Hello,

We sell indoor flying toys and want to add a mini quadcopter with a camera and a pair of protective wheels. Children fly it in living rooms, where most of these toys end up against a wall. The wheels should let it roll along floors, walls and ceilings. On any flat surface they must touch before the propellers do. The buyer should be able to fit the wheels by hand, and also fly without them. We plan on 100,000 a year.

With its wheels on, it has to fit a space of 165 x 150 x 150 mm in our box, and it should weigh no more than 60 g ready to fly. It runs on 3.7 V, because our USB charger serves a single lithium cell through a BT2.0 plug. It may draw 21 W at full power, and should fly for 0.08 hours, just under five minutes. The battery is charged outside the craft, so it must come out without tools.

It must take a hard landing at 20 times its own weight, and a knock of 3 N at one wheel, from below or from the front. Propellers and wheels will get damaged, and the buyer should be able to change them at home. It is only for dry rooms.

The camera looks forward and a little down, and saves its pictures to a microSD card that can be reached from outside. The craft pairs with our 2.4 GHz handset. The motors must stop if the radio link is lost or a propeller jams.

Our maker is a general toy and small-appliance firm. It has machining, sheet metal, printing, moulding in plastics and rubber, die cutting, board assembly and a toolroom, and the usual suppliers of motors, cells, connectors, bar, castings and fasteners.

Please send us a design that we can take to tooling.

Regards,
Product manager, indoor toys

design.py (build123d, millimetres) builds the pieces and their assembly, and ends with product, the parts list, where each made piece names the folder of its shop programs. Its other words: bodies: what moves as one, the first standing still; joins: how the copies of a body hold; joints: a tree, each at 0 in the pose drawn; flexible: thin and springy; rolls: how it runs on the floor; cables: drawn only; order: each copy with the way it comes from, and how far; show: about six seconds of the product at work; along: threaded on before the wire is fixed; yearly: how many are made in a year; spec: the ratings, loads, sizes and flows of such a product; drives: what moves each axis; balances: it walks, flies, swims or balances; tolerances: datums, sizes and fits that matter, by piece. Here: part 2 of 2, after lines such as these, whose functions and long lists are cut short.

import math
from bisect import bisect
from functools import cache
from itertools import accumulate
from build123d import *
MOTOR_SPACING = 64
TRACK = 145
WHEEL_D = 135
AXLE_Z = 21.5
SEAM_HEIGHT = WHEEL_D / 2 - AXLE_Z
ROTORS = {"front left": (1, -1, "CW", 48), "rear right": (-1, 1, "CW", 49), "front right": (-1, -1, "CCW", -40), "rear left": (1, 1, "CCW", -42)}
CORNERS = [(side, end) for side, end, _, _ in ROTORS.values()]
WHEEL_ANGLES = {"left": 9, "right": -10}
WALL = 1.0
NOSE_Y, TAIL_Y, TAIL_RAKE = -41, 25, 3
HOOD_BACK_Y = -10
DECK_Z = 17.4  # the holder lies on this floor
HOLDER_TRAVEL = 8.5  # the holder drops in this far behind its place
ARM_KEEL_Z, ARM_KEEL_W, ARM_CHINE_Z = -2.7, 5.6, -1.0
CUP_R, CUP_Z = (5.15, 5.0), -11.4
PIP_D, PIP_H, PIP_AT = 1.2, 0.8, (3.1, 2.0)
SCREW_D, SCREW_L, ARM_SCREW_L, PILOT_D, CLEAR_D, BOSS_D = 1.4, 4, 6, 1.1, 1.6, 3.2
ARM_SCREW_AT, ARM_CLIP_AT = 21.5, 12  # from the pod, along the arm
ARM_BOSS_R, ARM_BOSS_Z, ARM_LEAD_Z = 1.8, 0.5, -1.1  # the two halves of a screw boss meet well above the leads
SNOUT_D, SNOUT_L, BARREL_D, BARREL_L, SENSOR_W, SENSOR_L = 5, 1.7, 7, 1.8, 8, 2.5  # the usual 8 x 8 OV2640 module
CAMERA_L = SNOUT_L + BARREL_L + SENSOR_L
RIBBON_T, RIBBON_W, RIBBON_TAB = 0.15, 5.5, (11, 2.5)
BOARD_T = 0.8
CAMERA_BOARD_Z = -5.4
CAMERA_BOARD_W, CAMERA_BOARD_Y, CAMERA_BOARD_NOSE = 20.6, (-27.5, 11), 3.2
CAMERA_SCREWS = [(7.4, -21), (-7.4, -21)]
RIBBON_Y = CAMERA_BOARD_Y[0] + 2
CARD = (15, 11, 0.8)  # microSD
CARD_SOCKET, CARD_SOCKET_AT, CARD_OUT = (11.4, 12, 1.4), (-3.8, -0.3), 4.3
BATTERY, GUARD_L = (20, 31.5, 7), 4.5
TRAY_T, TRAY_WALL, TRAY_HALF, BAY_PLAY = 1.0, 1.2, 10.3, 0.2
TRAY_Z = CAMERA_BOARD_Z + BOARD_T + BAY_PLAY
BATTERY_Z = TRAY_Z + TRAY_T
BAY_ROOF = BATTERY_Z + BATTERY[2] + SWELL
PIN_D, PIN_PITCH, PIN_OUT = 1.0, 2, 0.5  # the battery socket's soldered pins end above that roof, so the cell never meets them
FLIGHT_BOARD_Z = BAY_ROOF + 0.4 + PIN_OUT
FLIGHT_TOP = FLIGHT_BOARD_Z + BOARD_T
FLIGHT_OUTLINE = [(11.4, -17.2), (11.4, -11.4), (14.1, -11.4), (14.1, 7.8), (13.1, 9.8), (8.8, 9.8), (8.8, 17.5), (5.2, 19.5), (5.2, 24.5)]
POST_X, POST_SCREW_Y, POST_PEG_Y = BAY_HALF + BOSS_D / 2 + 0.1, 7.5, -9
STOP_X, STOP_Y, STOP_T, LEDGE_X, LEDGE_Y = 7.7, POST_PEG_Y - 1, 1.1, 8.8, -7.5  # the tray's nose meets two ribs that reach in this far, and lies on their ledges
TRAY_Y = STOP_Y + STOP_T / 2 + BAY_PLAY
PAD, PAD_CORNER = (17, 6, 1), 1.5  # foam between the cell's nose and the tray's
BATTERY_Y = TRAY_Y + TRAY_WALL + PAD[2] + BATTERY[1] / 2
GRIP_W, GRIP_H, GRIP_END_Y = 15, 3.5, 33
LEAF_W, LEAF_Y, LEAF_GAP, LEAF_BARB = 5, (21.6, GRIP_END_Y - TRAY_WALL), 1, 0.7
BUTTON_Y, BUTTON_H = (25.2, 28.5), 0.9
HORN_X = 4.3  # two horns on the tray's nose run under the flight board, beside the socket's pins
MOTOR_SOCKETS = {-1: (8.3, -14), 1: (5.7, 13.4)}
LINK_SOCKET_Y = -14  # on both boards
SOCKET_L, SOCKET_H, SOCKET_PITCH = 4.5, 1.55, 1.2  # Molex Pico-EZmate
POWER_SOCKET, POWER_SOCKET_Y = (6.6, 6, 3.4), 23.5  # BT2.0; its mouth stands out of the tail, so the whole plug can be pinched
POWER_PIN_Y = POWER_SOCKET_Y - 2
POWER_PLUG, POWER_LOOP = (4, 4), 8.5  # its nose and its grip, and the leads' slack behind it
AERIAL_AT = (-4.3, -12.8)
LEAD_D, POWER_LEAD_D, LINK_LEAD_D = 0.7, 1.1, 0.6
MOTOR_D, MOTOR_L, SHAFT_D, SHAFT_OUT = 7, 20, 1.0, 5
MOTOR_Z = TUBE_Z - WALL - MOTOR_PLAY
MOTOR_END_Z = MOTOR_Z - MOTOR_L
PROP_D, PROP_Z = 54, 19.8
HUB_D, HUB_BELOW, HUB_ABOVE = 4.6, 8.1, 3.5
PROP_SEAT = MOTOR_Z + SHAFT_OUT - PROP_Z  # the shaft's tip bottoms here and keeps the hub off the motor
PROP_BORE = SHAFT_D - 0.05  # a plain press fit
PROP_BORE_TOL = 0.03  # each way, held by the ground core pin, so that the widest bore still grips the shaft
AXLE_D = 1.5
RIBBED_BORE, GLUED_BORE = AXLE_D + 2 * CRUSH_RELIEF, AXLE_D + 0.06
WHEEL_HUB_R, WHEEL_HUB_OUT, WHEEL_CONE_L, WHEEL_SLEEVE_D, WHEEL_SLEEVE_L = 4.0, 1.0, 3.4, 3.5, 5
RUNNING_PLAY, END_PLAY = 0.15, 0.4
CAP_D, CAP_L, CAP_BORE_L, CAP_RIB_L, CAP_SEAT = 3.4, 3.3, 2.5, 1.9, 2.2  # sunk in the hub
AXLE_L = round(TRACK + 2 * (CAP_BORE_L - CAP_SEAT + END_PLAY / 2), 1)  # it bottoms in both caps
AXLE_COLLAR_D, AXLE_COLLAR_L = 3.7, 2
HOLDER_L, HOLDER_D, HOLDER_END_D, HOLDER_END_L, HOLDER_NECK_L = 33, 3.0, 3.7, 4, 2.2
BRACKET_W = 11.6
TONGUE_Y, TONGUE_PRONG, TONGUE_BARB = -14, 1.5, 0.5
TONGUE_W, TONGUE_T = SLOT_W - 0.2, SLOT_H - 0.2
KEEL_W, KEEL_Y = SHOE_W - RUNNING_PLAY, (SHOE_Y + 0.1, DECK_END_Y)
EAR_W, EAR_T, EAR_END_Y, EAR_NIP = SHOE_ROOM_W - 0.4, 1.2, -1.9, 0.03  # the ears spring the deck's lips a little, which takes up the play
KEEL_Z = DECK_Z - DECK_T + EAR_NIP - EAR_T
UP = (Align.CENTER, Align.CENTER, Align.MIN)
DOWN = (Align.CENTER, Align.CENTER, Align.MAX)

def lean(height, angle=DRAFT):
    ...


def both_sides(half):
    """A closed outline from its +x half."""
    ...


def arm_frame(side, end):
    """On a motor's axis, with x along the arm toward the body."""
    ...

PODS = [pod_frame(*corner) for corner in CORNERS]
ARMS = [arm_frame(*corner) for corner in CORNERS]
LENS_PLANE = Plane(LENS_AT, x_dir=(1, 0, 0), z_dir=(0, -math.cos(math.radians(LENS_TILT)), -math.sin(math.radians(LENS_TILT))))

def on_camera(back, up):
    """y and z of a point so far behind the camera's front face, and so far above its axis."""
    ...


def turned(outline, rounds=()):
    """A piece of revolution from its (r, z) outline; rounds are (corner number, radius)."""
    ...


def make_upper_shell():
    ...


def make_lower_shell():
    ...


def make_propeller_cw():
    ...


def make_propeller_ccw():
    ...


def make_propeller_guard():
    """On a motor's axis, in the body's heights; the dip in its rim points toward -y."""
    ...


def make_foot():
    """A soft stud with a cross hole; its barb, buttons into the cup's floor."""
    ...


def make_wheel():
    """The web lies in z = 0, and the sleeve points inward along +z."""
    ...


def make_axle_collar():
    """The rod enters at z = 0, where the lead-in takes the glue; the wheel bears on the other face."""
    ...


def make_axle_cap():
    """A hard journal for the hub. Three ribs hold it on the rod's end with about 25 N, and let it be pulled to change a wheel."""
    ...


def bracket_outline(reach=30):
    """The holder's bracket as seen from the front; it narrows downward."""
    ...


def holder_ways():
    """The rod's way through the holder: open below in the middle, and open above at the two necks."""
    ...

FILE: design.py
def holder_keel():
    """The keel between the deck's lips takes a twist about z, and its ears under them take a roll or a lift."""
    half, (front, rear), foot, floor = KEEL_W / 2, KEEL_Y, KEEL_Z - AXLE_Z, DECK_Z - AXLE_Z
    with BuildPart() as keel:
        with BuildSketch(Plane.XY.offset(foot)):
            Polygon(*both_sides([(half - 0.4, front), (half, front + 0.4), (half, rear)]), align=None)
        extrude(amount=floor - foot)
        with BuildSketch(Plane.XY.offset(floor)):
            Polygon(*both_sides([(half - 0.4, front), (half, front + 0.4), (half, -1)]), align=None)
        extrude(amount=TONGUE_T)
        with BuildSketch(Plane.YZ):
            Polygon((front, foot), (EAR_END_Y, foot), (EAR_END_Y, foot + EAR_T), (front + 0.6, foot + EAR_T), (front, foot + EAR_T - 0.3), align=None)
        extrude(amount=EAR_W / 2, both=True)
        with BuildSketch(Plane.XY.offset(foot)):  # cored from below
            with Locations((0, (front - AXLE_D / 2) / 2)):
                RectangleRounded(KEEL_W - 3, 1.6, 0.4)
        extrude(amount=floor - foot, taper=1, mode=Mode.SUBTRACT)
    return keel.part


def make_axle_holder():
    """On the axle's centre. Half shells, open below in the middle and above at the necks, lead the rod through both ends and take the glue."""
    end = HOLDER_L / 2 - HOLDER_END_L
    neck, floor = end - HOLDER_NECK_L, DECK_Z - AXLE_Z
    with BuildPart() as holder:
        with BuildSketch(Plane.YZ):
            Circle(HOLDER_D / 2)
            with Locations((0, -HOLDER_D / 2)):
                Rectangle(HOLDER_D, 1.1, mode=Mode.SUBTRACT)
        extrude(amount=neck, both=True)
        with BuildSketch(Plane.YZ):
            Polygon(*both_sides([(HOLDER_D / 2 + 0.3, floor), (HOLDER_D / 2 + 0.2, -0.2), (HOLDER_D / 2 - 0.3, 0.6)]), align=None)
        bracket = extrude(amount=BRACKET_W, both=True, mode=Mode.PRIVATE)
        add(bracket & bracket_outline())
        with BuildSketch(Plane.XY.offset(floor)):  # the forked tongue that clicks into the hood, and only keeps the keel from sliding back
            half, catch, root = TONGUE_W / 2, HOOD_BACK_Y - 0.05, KEEL_Y[0]
            Polygon((half, root), (half, catch), (half + TONGUE_BARB, catch - 0.4), (half + TONGUE_BARB, catch - 1), (half - 0.4, TONGUE_Y),
                    (half - TONGUE_PRONG, TONGUE_Y), (half - TONGUE_PRONG, root - 0.5), (half - TONGUE_PRONG - 0.5, root), align=None)
            mirror(about=Plane.YZ)
        extrude(amount=TONGUE_T)
        add(holder_keel())
        with Locations((0, 0, HOLDER_D / 2 - 0.2)):  # a pip marks the middle
            Cone(PIP_D / 2, PIP_D / 4, 0.6, align=UP)
        with Locations(Rotation(0, 90, 0), Rotation(0, -90, 0)):
            add(turned([(0, neck), (HOLDER_END_D / 2 - 0.1, neck), (HOLDER_END_D / 2 - 0.1, end - 0.6), (HOLDER_D / 2, end), (HOLDER_END_D / 2, end),
                        (HOLDER_END_D / 2, HOLDER_L / 2), (0, HOLDER_L / 2)], [(1, 0.3), (4, 0.25), (5, 0.3)]))
        with BuildSketch(Plane.XZ):  # the sleeve slopes down to each neck
            Polygon((end, 0.6), (end, 2.6), (neck - 1.6, 2.6), (neck, 0.9), (neck, 0.6), align=None)
            mirror(about=Plane.YZ)
        extrude(amount=HOLDER_D, both=True, mode=Mode.SUBTRACT)
        add(holder_ways(), mode=Mode.SUBTRACT)
        add(holder_bores(), mode=Mode.SUBTRACT)
    return holder.part


def holder_bores(reach=0.5):
    """The two bores for the rod, with their lead-ins; reach is how far they run out past the ends."""
    end, bore = HOLDER_L / 2, GLUED_BORE / 2
    pin = turned([(0, end - HOLDER_END_L), (bore + 0.01, end - HOLDER_END_L), (bore + 0.05, end - 0.3), (bore + 0.3, end), (bore + 0.3, end + reach), (0, end + reach)])
    with BuildPart() as bores:
        with Locations(Rotation(0, 90, 0), Rotation(0, -90, 0)):
            add(pin)
    return bores.part


# ---- Boards, tray and pad
def make_flight_board():
    with BuildPart() as board:
        with BuildSketch() as outline:
            Polygon(*both_sides(FLIGHT_OUTLINE), align=None)
            fillet(outline.vertices(), 1)
            with Locations(*both_sides([(POST_X, POST_SCREW_Y), (POST_X, POST_PEG_Y)])):
                Circle(CLEAR_D / 2, mode=Mode.SUBTRACT)
            with Locations(*both_sides([(PIN_PITCH / 2, POWER_PIN_Y)])):
                Circle(PIN_D / 2 + 0.05, mode=Mode.SUBTRACT)
        extrude(amount=BOARD_T)
    return board.part


def make_camera_board():
    """It is fitted with its parts side down."""
    half, (front, rear) = CAMERA_BOARD_W / 2, CAMERA_BOARD_Y
    notch = [(half, STOP_Y - 1), (STOP_X - 0.5, STOP_Y - 1), (STOP_X - 0.5, LEDGE_Y + 0.4), (half, LEDGE_Y + 0.4)]
    with BuildPart() as board:
        with BuildSketch() as outline:
            Polygon(*both_sides([(half - CAMERA_BOARD_NOSE, front), (half, front + 1.5 * CAMERA_BOARD_NOSE), *notch, (half, rear)]), align=None)
            fillet(outline.vertices(), 0.6)
            with Locations(*CAMERA_SCREWS):
                Circle(CLEAR_D / 2, mode=Mode.SUBTRACT)
        extrude(amount=BOARD_T)
    return board.part


def make_battery_tray():
    """The cell lies on z = 0; y is the body's. The grip stands out behind the tail, and the leads leave between the two back walls."""
    nose, back, high = TRAY_Y + TRAY_WALL, BATTERY_Y + BATTERY[1] / 2 + BAY_PLAY, BAY_ROOF - BAY_PLAY - BATTERY_Z
    cheek, grip, gap, (tip, root) = TRAY_HALF - TRAY_WALL, GRIP_W / 2, LEAF_W / 2 + LEAF_GAP, LEAF_Y
    catch = TAIL_Y - WALL + lean(TRAY_Z - LEAF_BARB, TAIL_RAKE) - 0.05
    front = [(TRAY_HALF - 0.8, TRAY_Y), (TRAY_HALF, TRAY_Y + 0.8)]
    handle = [(grip, back + TRAY_WALL), (grip, GRIP_END_Y - 2.5), (grip + 0.8, GRIP_END_Y - 1.2), (grip + 0.8, GRIP_END_Y)]
    with BuildPart() as tray:
        with BuildSketch():
            Polygon(*both_sides([*front, (TRAY_HALF, back + TRAY_WALL), *handle]), align=None)
        extrude(amount=-TRAY_T)
        chamfer(tray.edges().group_by(Axis.Z)[0].sort_by(Axis.Y)[0], 0.4)
        with BuildSketch(Plane.XZ):  # its lower edges clear the belly's curve
            Polygon((TRAY_HALF, 0), (TRAY_HALF - TRAY_T, -TRAY_T), (TRAY_HALF, -TRAY_T), align=None)
            mirror(about=Plane.YZ)
        extrude(amount=GRIP_END_Y, both=True, mode=Mode.SUBTRACT)
        with BuildSketch(Plane.XZ.offset(-TRAY_Y - 0.8)):  # a kerb on each side of the cell
            Polygon((cheek - 0.3, 0), (TRAY_HALF, 0), (TRAY_HALF - 0.05, 0.7), (cheek + 0.5, 0.7), align=None)
            mirror(about=Plane.YZ)
        extrude(amount=TRAY_Y - back)
        with BuildSketch():  # the nose wall, and two corners round the guard
            Polygon(*both_sides([*front, (TRAY_HALF, nose)]), align=None)
            Polygon((cheek, back - GUARD_L), (TRAY_HALF, back - GUARD_L), (TRAY_HALF, back + TRAY_WALL), (gap, back + TRAY_WALL),
                    (gap, back), (cheek, back), align=None)
            mirror(about=Plane.YZ)
        extrude(amount=high, taper=0.5)
        with BuildSketch(Plane.XY.offset(high)):
            with Locations(*both_sides([(HORN_X, (TRAY_Y + nose) / 2)])):
                Rectangle(2, TRAY_WALL - 0.15)
        extrude(amount=FLIGHT_BOARD_Z - BAY_ROOF, taper=0.5)
        with BuildSketch():  # the grip's two flared cheeks
            Polygon((grip, back + WALL / 2), *handle[1:], (grip - TRAY_WALL, GRIP_END_Y), (grip - TRAY_WALL, back + WALL / 2), align=None)
            mirror(about=Plane.YZ)
        extrude(amount=GRIP_H, taper=0.6)
        with BuildSketch():  # a bar that stiffens the leaf's root
            with Locations((0, GRIP_END_Y)):
                Rectangle(GRIP_W, TRAY_WALL, align=(Align.CENTER, Align.MAX))
        extrude(amount=GRIP_H / 2, taper=0.6)
        with BuildSketch():  # the leaf is cut free on three sides
            Polygon(*both_sides([(gap, tip - LEAF_GAP), (gap, root), (LEAF_W / 2, root), (LEAF_W / 2, tip)]), align=None)
        extrude(amount=TRAY_T, dir=(0, 0, -1), mode=Mode.SUBTRACT)
        with BuildSketch(Plane.YZ.shift_origin((0, 0, -TRAY_T))):  # its barb and its button
            Polygon((tip, 0), (catch - 0.5, -LEAF_BARB), (catch, -LEAF_BARB), (catch, 0), align=None)
            Polygon((BUTTON_Y[0], 0), (BUTTON_Y[0] + 0.2, -BUTTON_H), (BUTTON_Y[0] + 1.4, -BUTTON_H), (BUTTON_Y[1], 0), align=None)
        extrude(amount=LEAF_W / 2, both=True)
    return tray.part


def make_battery_pad():
    with BuildPart() as pad:
        with BuildSketch():
            RectangleRounded(*PAD[:2], PAD_CORNER)
        extrude(amount=PAD[2])
    return pad.part


# ---- Bought parts
def make_motor_can():
    """The leads leave the rear cap sideways, toward +x."""
    with BuildPart() as can:
        Cylinder(MOTOR_D / 2, MOTOR_L, align=DOWN)
        fillet(can.edges().group_by(Axis.Z)[-1], 0.4)
        Cylinder(1.25, 0.5, align=UP)
        with Locations((0, 0, -MOTOR_L)):
            Cylinder(MOTOR_D / 2 - 0.5, 0.8, mode=Mode.SUBTRACT)
        with Locations((1.9, 0, 0.4 - MOTOR_L)):
            Box(0.8, 1.7, 1.2, align=DOWN)
        with PolarLocations(0.3 * MOTOR_D, 3, 90):
            Hole(0.35, 0.6)
        with Locations((0, 0, 0.5)):
            Hole(SHAFT_D / 2 + 0.03, MOTOR_L - 1.5)
    return can.part


def make_motor_shaft():
    with BuildPart() as shaft:
        with Locations((0, 0, SHAFT_OUT)):
            Cylinder(SHAFT_D / 2, SHAFT_OUT + MOTOR_L - 3, align=DOWN)
        chamfer(shaft.edges().group_by(Axis.Z)[-1], 0.1)
    return shaft.part


def plug_body(ways, grow=0):
    """Molex Pico-EZmate: the plug is pressed in from above, two ears key it, and its wires leave toward -y."""
    wide = ways * SOCKET_PITCH + 0.7 + grow
    with BuildPart() as plug:
        with BuildSketch(Plane.XY.offset(0.25)):
            with Locations((0, -0.3)):
                Rectangle(wide, SOCKET_L - 0.9 + grow)
            with Locations((0, 0.6)):
                Rectangle(wide + 0.5, 0.8 + grow)
        extrude(amount=SOCKET_H - 0.25)
    return plug.part


def socket_body(ways):
    with BuildPart() as socket:
        with Locations((0, -0.27)):
            Box(ways * SOCKET_PITCH + 1.8, SOCKET_L, SOCKET_H - 0.15, align=UP)
        add(plug_body(ways, -0.02), mode=Mode.SUBTRACT)
        with Locations((0, -SOCKET_L / 2, 0.25)):
            Box(ways * SOCKET_PITCH - 0.2, 2, SOCKET_H, align=UP, mode=Mode.SUBTRACT)
    return socket.part


def make_motor_socket():
    return socket_body(2)


def make_motor_plug():
    return plug_body(2)


def make_link_socket():
    return socket_body(3)


def make_link_plug():
    return plug_body(3)


def power_nose(grow=0):
    """BT2.0: two cut corners let the plug in one way only. The socket's mouth is at y = 0."""
    half, high = POWER_SOCKET[0] / 2 - 0.5 + grow, POWER_SOCKET[2]
    with BuildPart() as nose:
        with BuildSketch(Plane.XZ):
            Polygon(*both_sides([(half, 0.5 - grow), (half, high - 1.3), (half - 0.8, high - 0.5 + grow)]), align=None)
        extrude(amount=POWER_PLUG[0])
    return nose.part


def make_battery_socket():
    with BuildPart() as socket:
        Box(*POWER_SOCKET, align=(Align.CENTER, Align.MAX, Align.MIN))
        add(power_nose(-0.01), mode=Mode.SUBTRACT)
        with Locations(*both_sides([(PIN_PITCH / 2, POWER_PIN_Y - POWER_SOCKET_Y - POWER_SOCKET[1] / 2)])):
            Cylinder(PIN_D / 2, BOARD_T + PIN_OUT, align=DOWN)
    return socket.part


def make_battery_plug():
    with BuildPart() as plug:
        with Locations((0, 0, 0.1)):
            Box(POWER_SOCKET[0] - 0.2, POWER_PLUG[1], POWER_SOCKET[2] - 0.2, align=(Align.CENTER, Align.MIN, Align.MIN))
        fillet(plug.edges().filter_by(Axis.Y), 0.6)
        add(power_nose())
    return plug.part


def make_battery_cell():
    wide, long, thick = BATTERY
    with BuildPart() as cell:
        with Locations((0, -GUARD_L / 2)):
            Box(wide, long - GUARD_L, thick, align=UP)
        fillet(cell.edges().filter_by(Axis.Y), 0.3 * thick)
        fillet(cell.faces().sort_by(Axis.Y)[0].edges(), 0.12 * thick)
    return cell.part


def make_battery_guard():
    """The protection board under its tape."""
    wide, long, thick = BATTERY
    with BuildPart() as guard:
        with Locations((0, (long - GUARD_L) / 2, thick / 2)):
            Box(wide - 2.5, GUARD_L, thick - 2)
        fillet(guard.faces().sort_by(Axis.Y)[-1].edges(), 0.5)
    return guard.part


def make_camera_head():
    """Barrel, square holder and sensor, looking along +z from z = 0."""
    with BuildPart() as head:
        Cylinder(SNOUT_D / 2, SNOUT_L, align=DOWN)
        with Locations((0, 0, -SNOUT_L)):
            Cylinder(BARREL_D / 2, BARREL_L, align=DOWN)
        chamfer(head.edges().filter_by(GeomType.CIRCLE).group_by(SortBy.RADIUS)[-1].sort_by(Axis.Z)[-1], 0.4)
        with Locations((0, 0, SENSOR_L - CAMERA_L)):
            Box(SENSOR_W, SENSOR_W, SENSOR_L, align=DOWN)
        Cone(1, 1.7, 0.5, align=DOWN, mode=Mode.SUBTRACT)
        add(make_camera_lens(), mode=Mode.SUBTRACT)
    return head.part


def make_camera_lens():
    """The front element; its flange lies behind the barrel's lip."""
    with BuildPart() as lens:
        with BuildSketch(Plane.XZ):
            with BuildLine():
                Polyline((0, -0.2), (0, -1.2), (1.6, -1.2), (1.6, -0.8), (0.95, -0.8), (0.95, -0.5))
                RadiusArc((0.95, -0.5), (0, -0.2), -1.7)
            make_face()
        revolve(axis=Axis.Z)
    return lens.part


def make_camera_ribbon():
    """In the body's coordinates: up the sensor's back, over a slack arch, to a tab that is soldered on the camera board."""
    top = CAMERA_BOARD_Z + BOARD_T
    low, high = (on_camera(CAMERA_L + RIBBON_T / 2, up) for up in (-2.5, SENSOR_W / 2 + 1.5))
    with BuildPart() as ribbon:
        with BuildSketch(Plane.YZ):
            with BuildLine():
                FilletPolyline(low, high, (RIBBON_Y - 4.5, high[1]), (RIBBON_Y - 3, top + RIBBON_T / 2), (RIBBON_Y, top + RIBBON_T / 2), radius=0.8)
            trace(line_width=RIBBON_T)
        extrude(amount=RIBBON_W / 2, both=True)
        with Locations((0, RIBBON_Y, top)):
            Box(*RIBBON_TAB, RIBBON_T, align=UP)
    return ribbon.part


def make_card_socket():
    """Molex 104031 for microSD; it hangs under z = 0, with its mouth toward -x."""
    with BuildPart() as socket:
        Box(*CARD_SOCKET, align=DOWN)
        with Locations((CARD[0] / 2 - CARD_OUT - CARD_SOCKET[0] / 2, 0, -CARD_SOCKET[2] / 2)):
            Box(CARD[0], CARD[1] - 0.02, CARD[2] - 0.02, mode=Mode.SUBTRACT)
    return socket.part


def make_memory_card():
    long, wide = CARD[0] / 2, CARD[1] / 2
    with BuildPart() as card:
        with BuildSketch():
            Polygon((-long, -wide), (long, -wide), (long, wide - 1.3), (2.4, wide - 1.3), (1.1, wide), (-long, wide), align=None)
        extrude(amount=CARD[2] / 2, both=True)
        fillet(card.edges().filter_by(Axis.Z).group_by(Axis.X)[0], 0.8)
    return card.part


def make_axle():
    with BuildPart() as axle:
        Cylinder(AXLE_D / 2, AXLE_L)
        chamfer(axle.edges().filter_by(GeomType.CIRCLE), 0.2)
    return axle.part


def tapping_screw(length):
    r = SCREW_D / 2
    with BuildPart() as screw:
        add(turned([(0, -length), (0.15, -length), (r, 1.12 - length), (r, 0), (1.35, 0), (1.35, 0.67), (0.95, 1.16), (0, 1.16)]))
        with Locations((0, 0, 0.5)):
            Box(1.5, 0.35, 1, align=UP, mode=Mode.SUBTRACT)
            Box(0.35, 1.5, 1, align=UP, mode=Mode.SUBTRACT)
    return screw.part


def make_screw():
    return tapping_screw(SCREW_L)


def make_arm_screw():
    return tapping_screw(ARM_SCREW_L)


# ---- Leads
def lead(d, colour, corners):
    """A wire along straight runs between corners on the body, bent at 3.3 diameters."""
    with BuildLine() as path:
        FilletPolyline(*corners, radius=3.3 * d)
    way = Wire(path.edges())
    way = way if (way @ 0 - Vector(corners[0])).length < 0.01 else Wire(way.wrapped.Reversed())
    stops = [0, *accumulate(edge.length / way.length for edge in way.order_edges())]
    return {"d": d, "finish": f"{colour} plastic", "through": [["frame", list(way @ min(t, 1) + (0, 0, SEAM_HEIGHT)), list(way % min(t, 1))] for t in stops]}


def motor_lead(side, end, core, colour):
    """From the motor's cap up the duct, through the arm's two clips, to the plug; core is 1 or -1."""
    across, low, plug_z = core * LEAD_D / 2, MOTOR_END_Z - 0.45, FLIGHT_TOP + SOCKET_H / 2 + 0.1
    past, (x, y) = across - end * (ARM_BOSS_R + LEAD_D), MOTOR_SOCKETS[end]
    y -= core * SOCKET_PITCH / 2
    in_arm = [(2.3, across, low), (5.0, across, low), (8.0, across, ARM_LEAD_Z), (ARM_CLIP_AT + 2, across, ARM_LEAD_Z),
              (ARM_SCREW_AT - 3, past, ARM_LEAD_Z), (ARM_SCREW_AT + {-1: 2.5, 1: 5}[end], past, ARM_LEAD_Z)]
    corners = [*((arm_frame(1, end) * Pos(p)).position for p in in_arm), Vector(x + 4.6, y, plug_z), Vector(x + 2.1, y, plug_z)]
    return lead(LEAD_D, colour, [(side * p.X, p.Y, p.Z) for p in corners])


def link_lead(x, colour):
    y, high, low = LINK_SOCKET_Y - 2.1, FLIGHT_TOP + SOCKET_H / 2 + 0.1, CAMERA_BOARD_Z + BOARD_T + SOCKET_H / 2 + 0.1
    return lead(LINK_LEAD_D, colour, [(x, y, high), (x, y - 6, high), (x, y - 6, low), (x, y, low)])


def battery_lead(x, colour):
    plug_y, high, low = POWER_SOCKET_Y + POWER_SOCKET[1] / 2 + POWER_PLUG[1], FLIGHT_TOP + POWER_SOCKET[2] / 2, BATTERY_Z + BATTERY[2] / 2
    return lead(POWER_LEAD_D, colour, [(x, BATTERY_Y + BATTERY[1] / 2, low), (x, plug_y + POWER_LOOP, low), (x, plug_y + POWER_LOOP, high), (x, plug_y, high)])


if __name__ == "__main__":
    body = Pos(0, 0, SEAM_HEIGHT)
    axle = body * Pos(0, 0, AXLE_Z)
    wheels = [axle * Pos(side * TRACK / 2, 0, 0) * Rot(angle, 0, 0) * Rot(0, -90 * side, 0) for side, angle in zip((1, -1), WHEEL_ANGLES.values())]
    motors = [body * arm * Pos(0, 0, MOTOR_Z) for arm in ARMS]
    hubs = [body * Location((*tuple(pod.position)[:2], PROP_Z), (0, 0, angle)) for pod, (*_, angle) in zip(PODS, ROTORS.values())]
    motor_sockets = [body * Location((side * MOTOR_SOCKETS[end][0], MOTOR_SOCKETS[end][1], FLIGHT_TOP), (0, 0, 90 * side)) for side, end in CORNERS]
    link_sockets = [body * Pos(0, LINK_SOCKET_Y, z) for z in (FLIGHT_TOP, CAMERA_BOARD_Z + BOARD_T)]
    power = body * Pos(0, POWER_SOCKET_Y + POWER_SOCKET[1] / 2, FLIGHT_TOP)
    battery = body * Pos(0, BATTERY_Y, BATTERY_Z)
    camera = body * LENS_PLANE.offset(-WALL).location
    card = body * Pos(*CARD_SOCKET_AT, CAMERA_BOARD_Z)
    foot, wheel, collar, cap, screw, arm_screw = make_foot(), make_wheel(), make_axle_collar(), make_axle_cap(), make_screw(), make_arm_screw()
    propeller_cw, propeller_ccw, can, shaft = make_propeller_cw(), make_propeller_ccw(), make_motor_can(), make_motor_shaft()
    propeller_guard = make_propeller_guard()
    # The rear guards dip toward the axle, and the front ones toward the body.
    rings = [body * Location((side * MOTOR_SPACING / 2, end * MOTOR_SPACING / 2, 0), (0, 0, 0 if end > 0 else -135 * side)) for side, end in CORNERS]
    assembly = Compound(children=[
        body * make_lower_shell(),  # Lower shell-1
        body * make_upper_shell(),  # Upper shell-1
        *[body * pod * Pos(0, 0, CUP_Z) * foot for pod in PODS],  # Foot
        *[place * can for place in motors[:2]],  # Motor CW can
        *[place * shaft for place in motors[:2]],  # Motor CW shaft
        *[place * can for place in motors[2:]],  # Motor CCW can
        *[place * shaft for place in motors[2:]],  # Motor CCW shaft
        *[place * propeller_cw for place in hubs[:2]],  # Propeller CW
        *[place * propeller_ccw for place in hubs[2:]],  # Propeller CCW
        *[place * propeller_guard for place in rings],  # Propeller guard
        body * Pos(0, 0, FLIGHT_BOARD_Z) * make_flight_board(),  # Flight board-1
        *[place * make_motor_socket() for place in motor_sockets],  # Motor socket
        *[place * make_motor_plug() for place in motor_sockets],  # Motor plug
        *[place * make_link_socket() for place in link_sockets],  # Link socket
        *[place * make_link_plug() for place in link_sockets],  # Link plug
        power * make_battery_socket(),  # Battery socket-1
        power * make_battery_plug(),  # Battery plug-1
        battery * make_battery_cell(),  # Battery cell-1
        battery * make_battery_guard(),  # Battery guard-1
        body * Pos(0, 0, BATTERY_Z) * make_battery_tray(),  # Battery tray-1
        battery * Pos(0, -BATTERY[1] / 2, BATTERY[2] / 2) * Rot(90, 0, 0) * make_battery_pad(),  # Battery pad-1
        body * Pos(0, 0, CAMERA_BOARD_Z + BOARD_T) * Rot(0, 180, 0) * make_camera_board(),  # Camera board-1
        camera * make_camera_head(),  # Camera head-1
        camera * make_camera_lens(),  # Camera lens-1
        body * make_camera_ribbon(),  # Camera ribbon-1
        card * make_card_socket(),  # Card socket-1
        card * Pos(CARD[0] / 2 - CARD_OUT - CARD_SOCKET[0] / 2, 0, -CARD_SOCKET[2] / 2) * make_memory_card(),  # Memory card-1
        *[body * arm * Pos(ARM_SCREW_AT, 0, ARM_KEEL_Z) * Rot(180, 0, 0) * arm_screw for arm in ARMS],  # Arm screw
        *[body * Pos(x, y, FLIGHT_TOP) * screw for x, y in both_sides([(POST_X, POST_SCREW_Y)])],  # Screw
        *[body * Pos(x, y, CAMERA_BOARD_Z + BOARD_T) * screw for x, y in CAMERA_SCREWS],  # Screw
        axle * make_axle_holder(),  # Axle holder-1
        axle * Rot(0, 90, 0) * make_axle(),  # Axle-1
        *[place * Pos(0, 0, WHEEL_SLEEVE_L + END_PLAY / 2 + AXLE_COLLAR_L) * Rot(180, 0, 0) * collar for place in wheels],  # Axle collar
        *[place * wheel for place in wheels],  # Wheel
        *[place * Pos(0, 0, CAP_SEAT - END_PLAY / 2) * Rot(180, 0, 0) * cap for place in wheels],  # Axle cap
    ])

ORANGE, GREY, BLACK, WHITE = "#d9531e plastic", "#58595b plastic", "#262626 plastic", "white plastic"
MOTOR = {hand: f"coreless motor 7 x 20, shaft 1, 3.7 V, 1.4 A, 48000 rpm, {way}" for hand, way in (("CW", "clockwise"), ("CCW", "anticlockwise"))}
CELL = "lithium polymer pouch cell 702030, 3.7 V, 300 mAh, 25C, with 10 A protection board, thermistor and leads"
CAMERA = "camera module OV2640, 8 x 8, with lens and 21-way solder ribbon"
LEAD_COLOURS = {"CW": ("red", "blue"), "CCW": ("white", "black")}  # plus, minus
MOTOR_COPIES = [(hand, 1 + k % 2) for k, (_, _, hand, _) in enumerate(ROTORS.values())]
ABOVE, BELOW, BEHIND = [0, 0, 1], [0, 0, -1], [0, 1, 0]


def copies(name, count, first=1):
    return [f"{name}-{k}" for k in range(first, first + count)]


def spin(turns):
    """Each rotor's angle after so many turns in its own sense."""
    return {f"{name} rotor": 360 * turns * {"CCW": 1, "CW": -1}[hand] for name, (_, _, hand, _) in ROTORS.items()}


product = {
    "name": "Mini quadcopter with camera and protective wheels",
    "yearly": 100000,
    "pieces": {
        "Lower shell": {"folder": "lower_shell", "material": "ABS", "finish": GREY},
        "Upper shell": {"folder": "upper_shell", "material": "ABS", "finish": ORANGE},
        "Foot": {"folder": "foot", "material": "TPE", "finish": GREY},
        "Propeller CW": {"folder": "propeller_cw", "material": "PP", "finish": WHITE},
        "Propeller CCW": {"folder": "propeller_ccw", "material": "PP", "finish": WHITE},
        "Propeller guard": {"folder": "propeller_guard", "material": "PA6", "finish": BLACK},
        "Wheel": {"folder": "wheel", "material": "PA6", "finish": BLACK},
        "Axle holder": {"folder": "axle_holder", "material": "PA6", "finish": BLACK},
        "Axle collar": {"folder": "axle_collar", "material": "ABS", "finish": BLACK},
        "Axle cap": {"folder": "axle_cap", "material": "acetal (POM)", "finish": BLACK},
        "Flight board": {"folder": "flight_board", "material": "FR4", "finish": "green plastic"},
        "Camera board": {"folder": "camera_board", "material": "FR4", "finish": "green plastic"},
        "Battery tray": {"folder": "battery_tray", "material": "ABS", "finish": GREY},
        "Battery pad": {"folder": "battery_pad", "material": "foam", "finish": "black foam"},  # self-adhesive EVA foam
        **{f"Motor {hand} can": {"bought": name, "material": "steel, nickel plated", "finish": "nickel", "grams": 3.31} for hand, name in MOTOR.items()},
        **{f"Motor {hand} shaft": {"bought": name, "material": "stainless steel", "finish": "steel", "grams": 0.18} for hand, name in MOTOR.items()},
        "Motor socket": {"bought": "Molex Pico-EZmate 78171 board socket, 2 way, 3 A", "material": "nylon", "finish": WHITE, "grams": 0.03},
        "Motor plug": {"bought": "Molex Pico-EZmate 78172 plug, 2 way, 3 A", "material": "nylon", "finish": BLACK, "grams": 0.03},
        "Link socket": {"bought": "Molex Pico-EZmate 78171 board socket, 3 way, 3 A", "material": "nylon", "finish": WHITE, "grams": 0.04},
        "Link plug": {"bought": "Molex Pico-EZmate 78172 plug, 3 way, 3 A", "material": "nylon", "finish": BLACK, "grams": 0.04},
        "Battery socket": {"bought": "BT2.0 board socket, 2 way, 9 A", "material": "nylon", "finish": WHITE, "grams": 0.2},
        "Battery plug": {"bought": "BT2.0 plug, 2 way, 9 A", "material": "nylon", "finish": WHITE, "grams": 0.2},
        "Battery cell": {"bought": CELL, "material": "foil pouch, lithium polymer", "finish": "silver foil", "grams": 7.6},
        "Battery guard": {"bought": CELL, "material": "circuit board under polyimide tape", "finish": "yellow tape", "grams": 0.5},
        "Camera head": {"bought": CAMERA, "material": "plastic", "finish": "black plastic", "grams": 0.3},
        "Camera lens": {"bought": CAMERA, "material": "glass", "finish": "#101018 glass"},
        "Camera ribbon": {"bought": CAMERA, "material": "polyimide and copper", "finish": "#c8781e plastic", "grams": 0.04, "flexible": True},
        "Card socket": {"bought": "Molex 104031 microSD socket, push-pull", "material": "stainless steel", "finish": "steel", "grams": 0.3},
        "Memory card": {"bought": "microSD card 2 GB", "material": "plastic", "finish": "black plastic", "grams": 0.25},
        "Axle": {"bought": f"pultruded carbon-fibre rod {AXLE_D} x {AXLE_L}", "material": "carbon fibre", "finish": BLACK, "grams": 0.4},
        "Screw": {"bought": f"TAPPING {SCREW_D}x{SCREW_L}", "finish": "blackened steel"},
        "Arm screw": {"bought": f"TAPPING {SCREW_D}x{ARM_SCREW_L}", "finish": "blackened steel"},
    },
    "bodies": {
        "frame": ["Lower shell-1"],
        **{f"{name} rotor": [f"Motor {hand} shaft-{k}", f"Propeller {hand}-{k}"] for name, (hand, k) in zip(ROTORS, MOTOR_COPIES)},
        "left wheel": ["Wheel-1"],
        "right wheel": ["Wheel-2"],
    },
    "joins": [
        ["Upper shell-1", "Lower shell-1", "snap"],
        *[[foot, "Lower shell-1", "snap"] for foot in copies("Foot", 4)],
        *[[f"Motor {hand} can-{k}", shell, "press"] for hand, k in MOTOR_COPIES for shell in ("Lower shell-1", "Upper shell-1")],
        *[[f"Propeller {hand}-{k}", f"Motor {hand} shaft-{k}", "press"] for hand, k in MOTOR_COPIES],
        *[[guard, "Upper shell-1", "glue"] for guard in copies("Propeller guard", 4)],
        *[[socket, "Flight board-1", "solder"] for socket in [*copies("Motor socket", 4), "Link socket-1", "Battery socket-1"]],
        *[[part, "Camera board-1", "solder"] for part in ("Link socket-2", "Card socket-1", "Camera ribbon-1")],
        *[[f"{kind} plug-{k}", f"{kind} socket-{k}", "press"] for kind, count in (("Motor", 4), ("Link", 2), ("Battery", 1)) for k in range(1, count + 1)],
        ["Memory card-1", "Card socket-1", "press"],
        ["Battery guard-1", "Battery cell-1", "glue"],  # welded to the cell's tabs and taped down by its maker
        ["Battery pad-1", "Battery tray-1", "glue"],
        ["Battery cell-1", "Battery tray-1", "glue"],  # on double-sided tape
        ["Battery tray-1", "Lower shell-1", "snap"],
        ["Axle holder-1", "Upper shell-1", "snap"],
        # The rod slides freely into holder and collars. A jig stops both its ends, the holder and each collar while cyanoacrylate wicks in.
        *[[piece, "Axle-1", "glue"] for piece in ["Axle holder-1", *copies("Axle collar", 2)]],
        *[[cap, "Axle-1", "press"] for cap in copies("Axle cap", 2)],
    ],
    "joints": [
        *[{"name": f"{name} rotor", "type": "hinge", "on": "frame", "moves": f"{name} rotor", "axis": ABOVE,
           "at": [side * MOTOR_SPACING / 2, end * MOTOR_SPACING / 2, SEAM_HEIGHT + MOTOR_Z]} for name, (side, end, _, _) in ROTORS.items()],
        *[{"name": f"{name} wheel", "type": "hinge", "on": "frame", "moves": f"{name} wheel", "axis": [1, 0, 0],
           "at": [side * TRACK / 2, 0, WHEEL_D / 2]} for name, side in zip(WHEEL_ANGLES, (1, -1))],
    ],
    # Direct drive at 0.7 mN m an ampere: 1.4 A at full throttle, about 4 A stalled.
    # The speed is the unloaded one. Hover takes 22500 rpm; full throttle gives 26000 rpm and 18 g a rotor. The current limit leaves 1.3 times the weight in all.
    # Each rotor is driven one way only, and the wheels have no drive: tilted thrust rolls them.
    "drives": [{"joint": f"{name} rotor", "by": [f"Motor {hand} can-{k}", f"Motor {hand} shaft-{k}"], "rated": 0.0009, "peak": 0.0027, "speed": 48000 * 6, "brake": False}
               for name, (hand, k) in zip(ROTORS, MOTOR_COPIES)],
    "tolerances": {f"Propeller {hand}": {"features": [{"at": [0, 0, (PROP_SEAT - HUB_BELOW) / 2], "d": PROP_BORE, "size": [-PROP_BORE_TOL, PROP_BORE_TOL]}]}
                   for hand in MOTOR},
    "balances": True,
    "rolls": {"along": [0, -1, 0], "wheels": [["left wheel", "Wheel-1"], ["right wheel", "Wheel-2"]]},
    # Rails: VBAT, 3.7 V from the cell (7.5 A at most) through the BT2.0 plug, 5.4 A for the motors and 0.2 A for the camera;
    #   3.0 V, 30 mA, from the flight board's regulator; 3.3 V, 2.8 V and 1.2 V, 150 mA in all, from the camera board's.
    # Motors: each on its own low-side CSD16301Q2 (5 A) with a flyback diode, through two leads and a plug that bears 3 A for good.
    #   Pin 1 is plus on all four plugs. Between pulses, and in a short pause every 5 ms at full throttle, the controller reads each motor's
    #   back EMF (1.6 V in hover, none when jammed) through a divider on its drain, and works out the current from it: it ramps each start, keeps
    #   each motor's mean under 2 A and their sum within 5.4 A at 3.7 V (proportionally less at a higher voltage, for 21 W in all),
    #   and cuts a jammed rotor's 3.9 A within 20 ms, long before plug or winding warms.
    # Sensors: MPU-6050 on the flight board (I2C); camera on its ribbon; recorder on the three-core link (VBAT, ground, trigger).
    # Radio: nRF24L01+ with a quarter-wave wire. Stop: gate pull-downs and the firmware; pulling the battery plug cuts everything.
    # The cell's own board guards it against a short and deep discharge; it is charged outside the craft.
    "cables": [
        *[motor_lead(side, end, core, colour) for side, end, hand, _ in ROTORS.values() for core, colour in zip((side, -side), LEAD_COLOURS[hand])],
        *[link_lead(k * SOCKET_PITCH, colour) for k, colour in ((-1, "red"), (0, "black"), (1, "yellow"))],
        *[battery_lead(x, colour) for x, colour in ((1, "red"), (-1, "black"))],
        lead(LINK_LEAD_D, "white", [(*AERIAL_AT, FLIGHT_TOP), (*AERIAL_AT, 10.5), (AERIAL_AT[0], -27, 9), (7, -27, 8), (8, -23.3, 9)]),
    ],
    "order": [
        {"put": ["Lower shell-1"]},
        {"put": copies("Foot", 4), "from": BELOW, "travel": 5},
        {"group": "recorder", "steps": [
            {"put": ["Camera board-1"]},
            {"put": ["Card socket-1"], "from": BELOW, "travel": 5},
            {"put": ["Link socket-2"], "from": ABOVE, "travel": 5},
            {"put": ["Camera head-1", "Camera lens-1", "Camera ribbon-1"], "from": ABOVE, "travel": 15}]},
        {"put": ["@recorder"], "from": ABOVE, "travel": 20},
        {"put": copies("Screw", 2, 3), "from": ABOVE, "travel": 15},
        {"put": ["Link plug-2"], "from": ABOVE, "travel": 15},
        {"group": "controller", "steps": [
            {"put": ["Flight board-1"]},
            {"put": [*copies("Motor socket", 4), "Link socket-1", "Battery socket-1"], "from": ABOVE, "travel": 5}]},
        {"put": ["@controller"], "from": ABOVE, "travel": 10},
        {"put": copies("Screw", 2), "from": ABOVE, "travel": 8},
        *[{"put": [f"Motor {hand} can-{k}", f"Motor {hand} shaft-{k}"], "from": ABOVE, "travel": 15} for hand, k in MOTOR_COPIES],
        {"put": [*copies("Motor plug", 4), "Link plug-1"], "from": ABOVE, "travel": 5},
        {"put": ["Upper shell-1"], "from": ABOVE, "travel": 25},
        {"put": copies("Arm screw", 4), "from": BELOW, "travel": 12},
        {"put": copies("Propeller guard", 4), "from": ABOVE, "travel": 12},
        {"put": ["Memory card-1"], "from": [-1, 0, 0], "travel": 18},
        {"group": "battery", "steps": [
            {"put": ["Battery tray-1"]},
            {"put": ["Battery pad-1"], "from": BEHIND, "travel": 5},
            {"put": ["Battery cell-1", "Battery guard-1"], "from": ABOVE, "travel": 10}]},
        {"put": ["@battery"], "from": BEHIND, "travel": 45},
        {"put": ["Battery plug-1"], "from": BEHIND, "travel": POWER_PLUG[0] + 1},
        {"put": [*copies("Propeller CW", 2), *copies("Propeller CCW", 2)], "from": ABOVE, "travel": 10},
        {"group": "wheel set", "steps": [
            {"put": ["Axle holder-1"]},
            {"put": ["Axle-1"], "from": [1, 0, 0], "travel": 95},
            *[{"put": [f"{piece}-{k}"], "from": [side, 0, 0], "travel": 12} for k, side in ((1, 1), (2, -1)) for piece in ("Axle collar", "Wheel", "Axle cap")]]},
        {"put": ["@wheel set"], "path": [[0, HOLDER_TRAVEL, 0], [0, 0, 70]]},
    ],
    "show": [
        {"move": spin(2), "seconds": 1},
        {"move": {**spin(10), "roll": 250}, "seconds": 2.5, "steady": True},
        {"move": {**spin(18), "roll": 0}, "seconds": 2.5, "steady": True},
    ],
    # The mass is a tally of the pieces. The wheels are springs that give way from about 1 N each, so a hard landing,
    # at 20 times the weight of a craft of up to 60 g, ends on the feet. The holder bears that much too, and a knock of 3 N at one end of the rod.
    "spec": {"grams": 54, "volts": 3.7, "watts": 21, "run_hours": 0.08,
             "loads": [{"on": "Axle holder-1", "newtons": 12, "way": ABOVE, "at": [0, 0, WHEEL_D / 2]},
                       *[{"on": foot, "newtons": 3, "way": ABOVE} for foot in copies("Foot", 4)],
                       *[{"on": "Axle-1", "newtons": 3, "way": way, "at": [TRACK / 2, 0, WHEEL_D / 2]} for way in (ABOVE, BEHIND)]]},
}
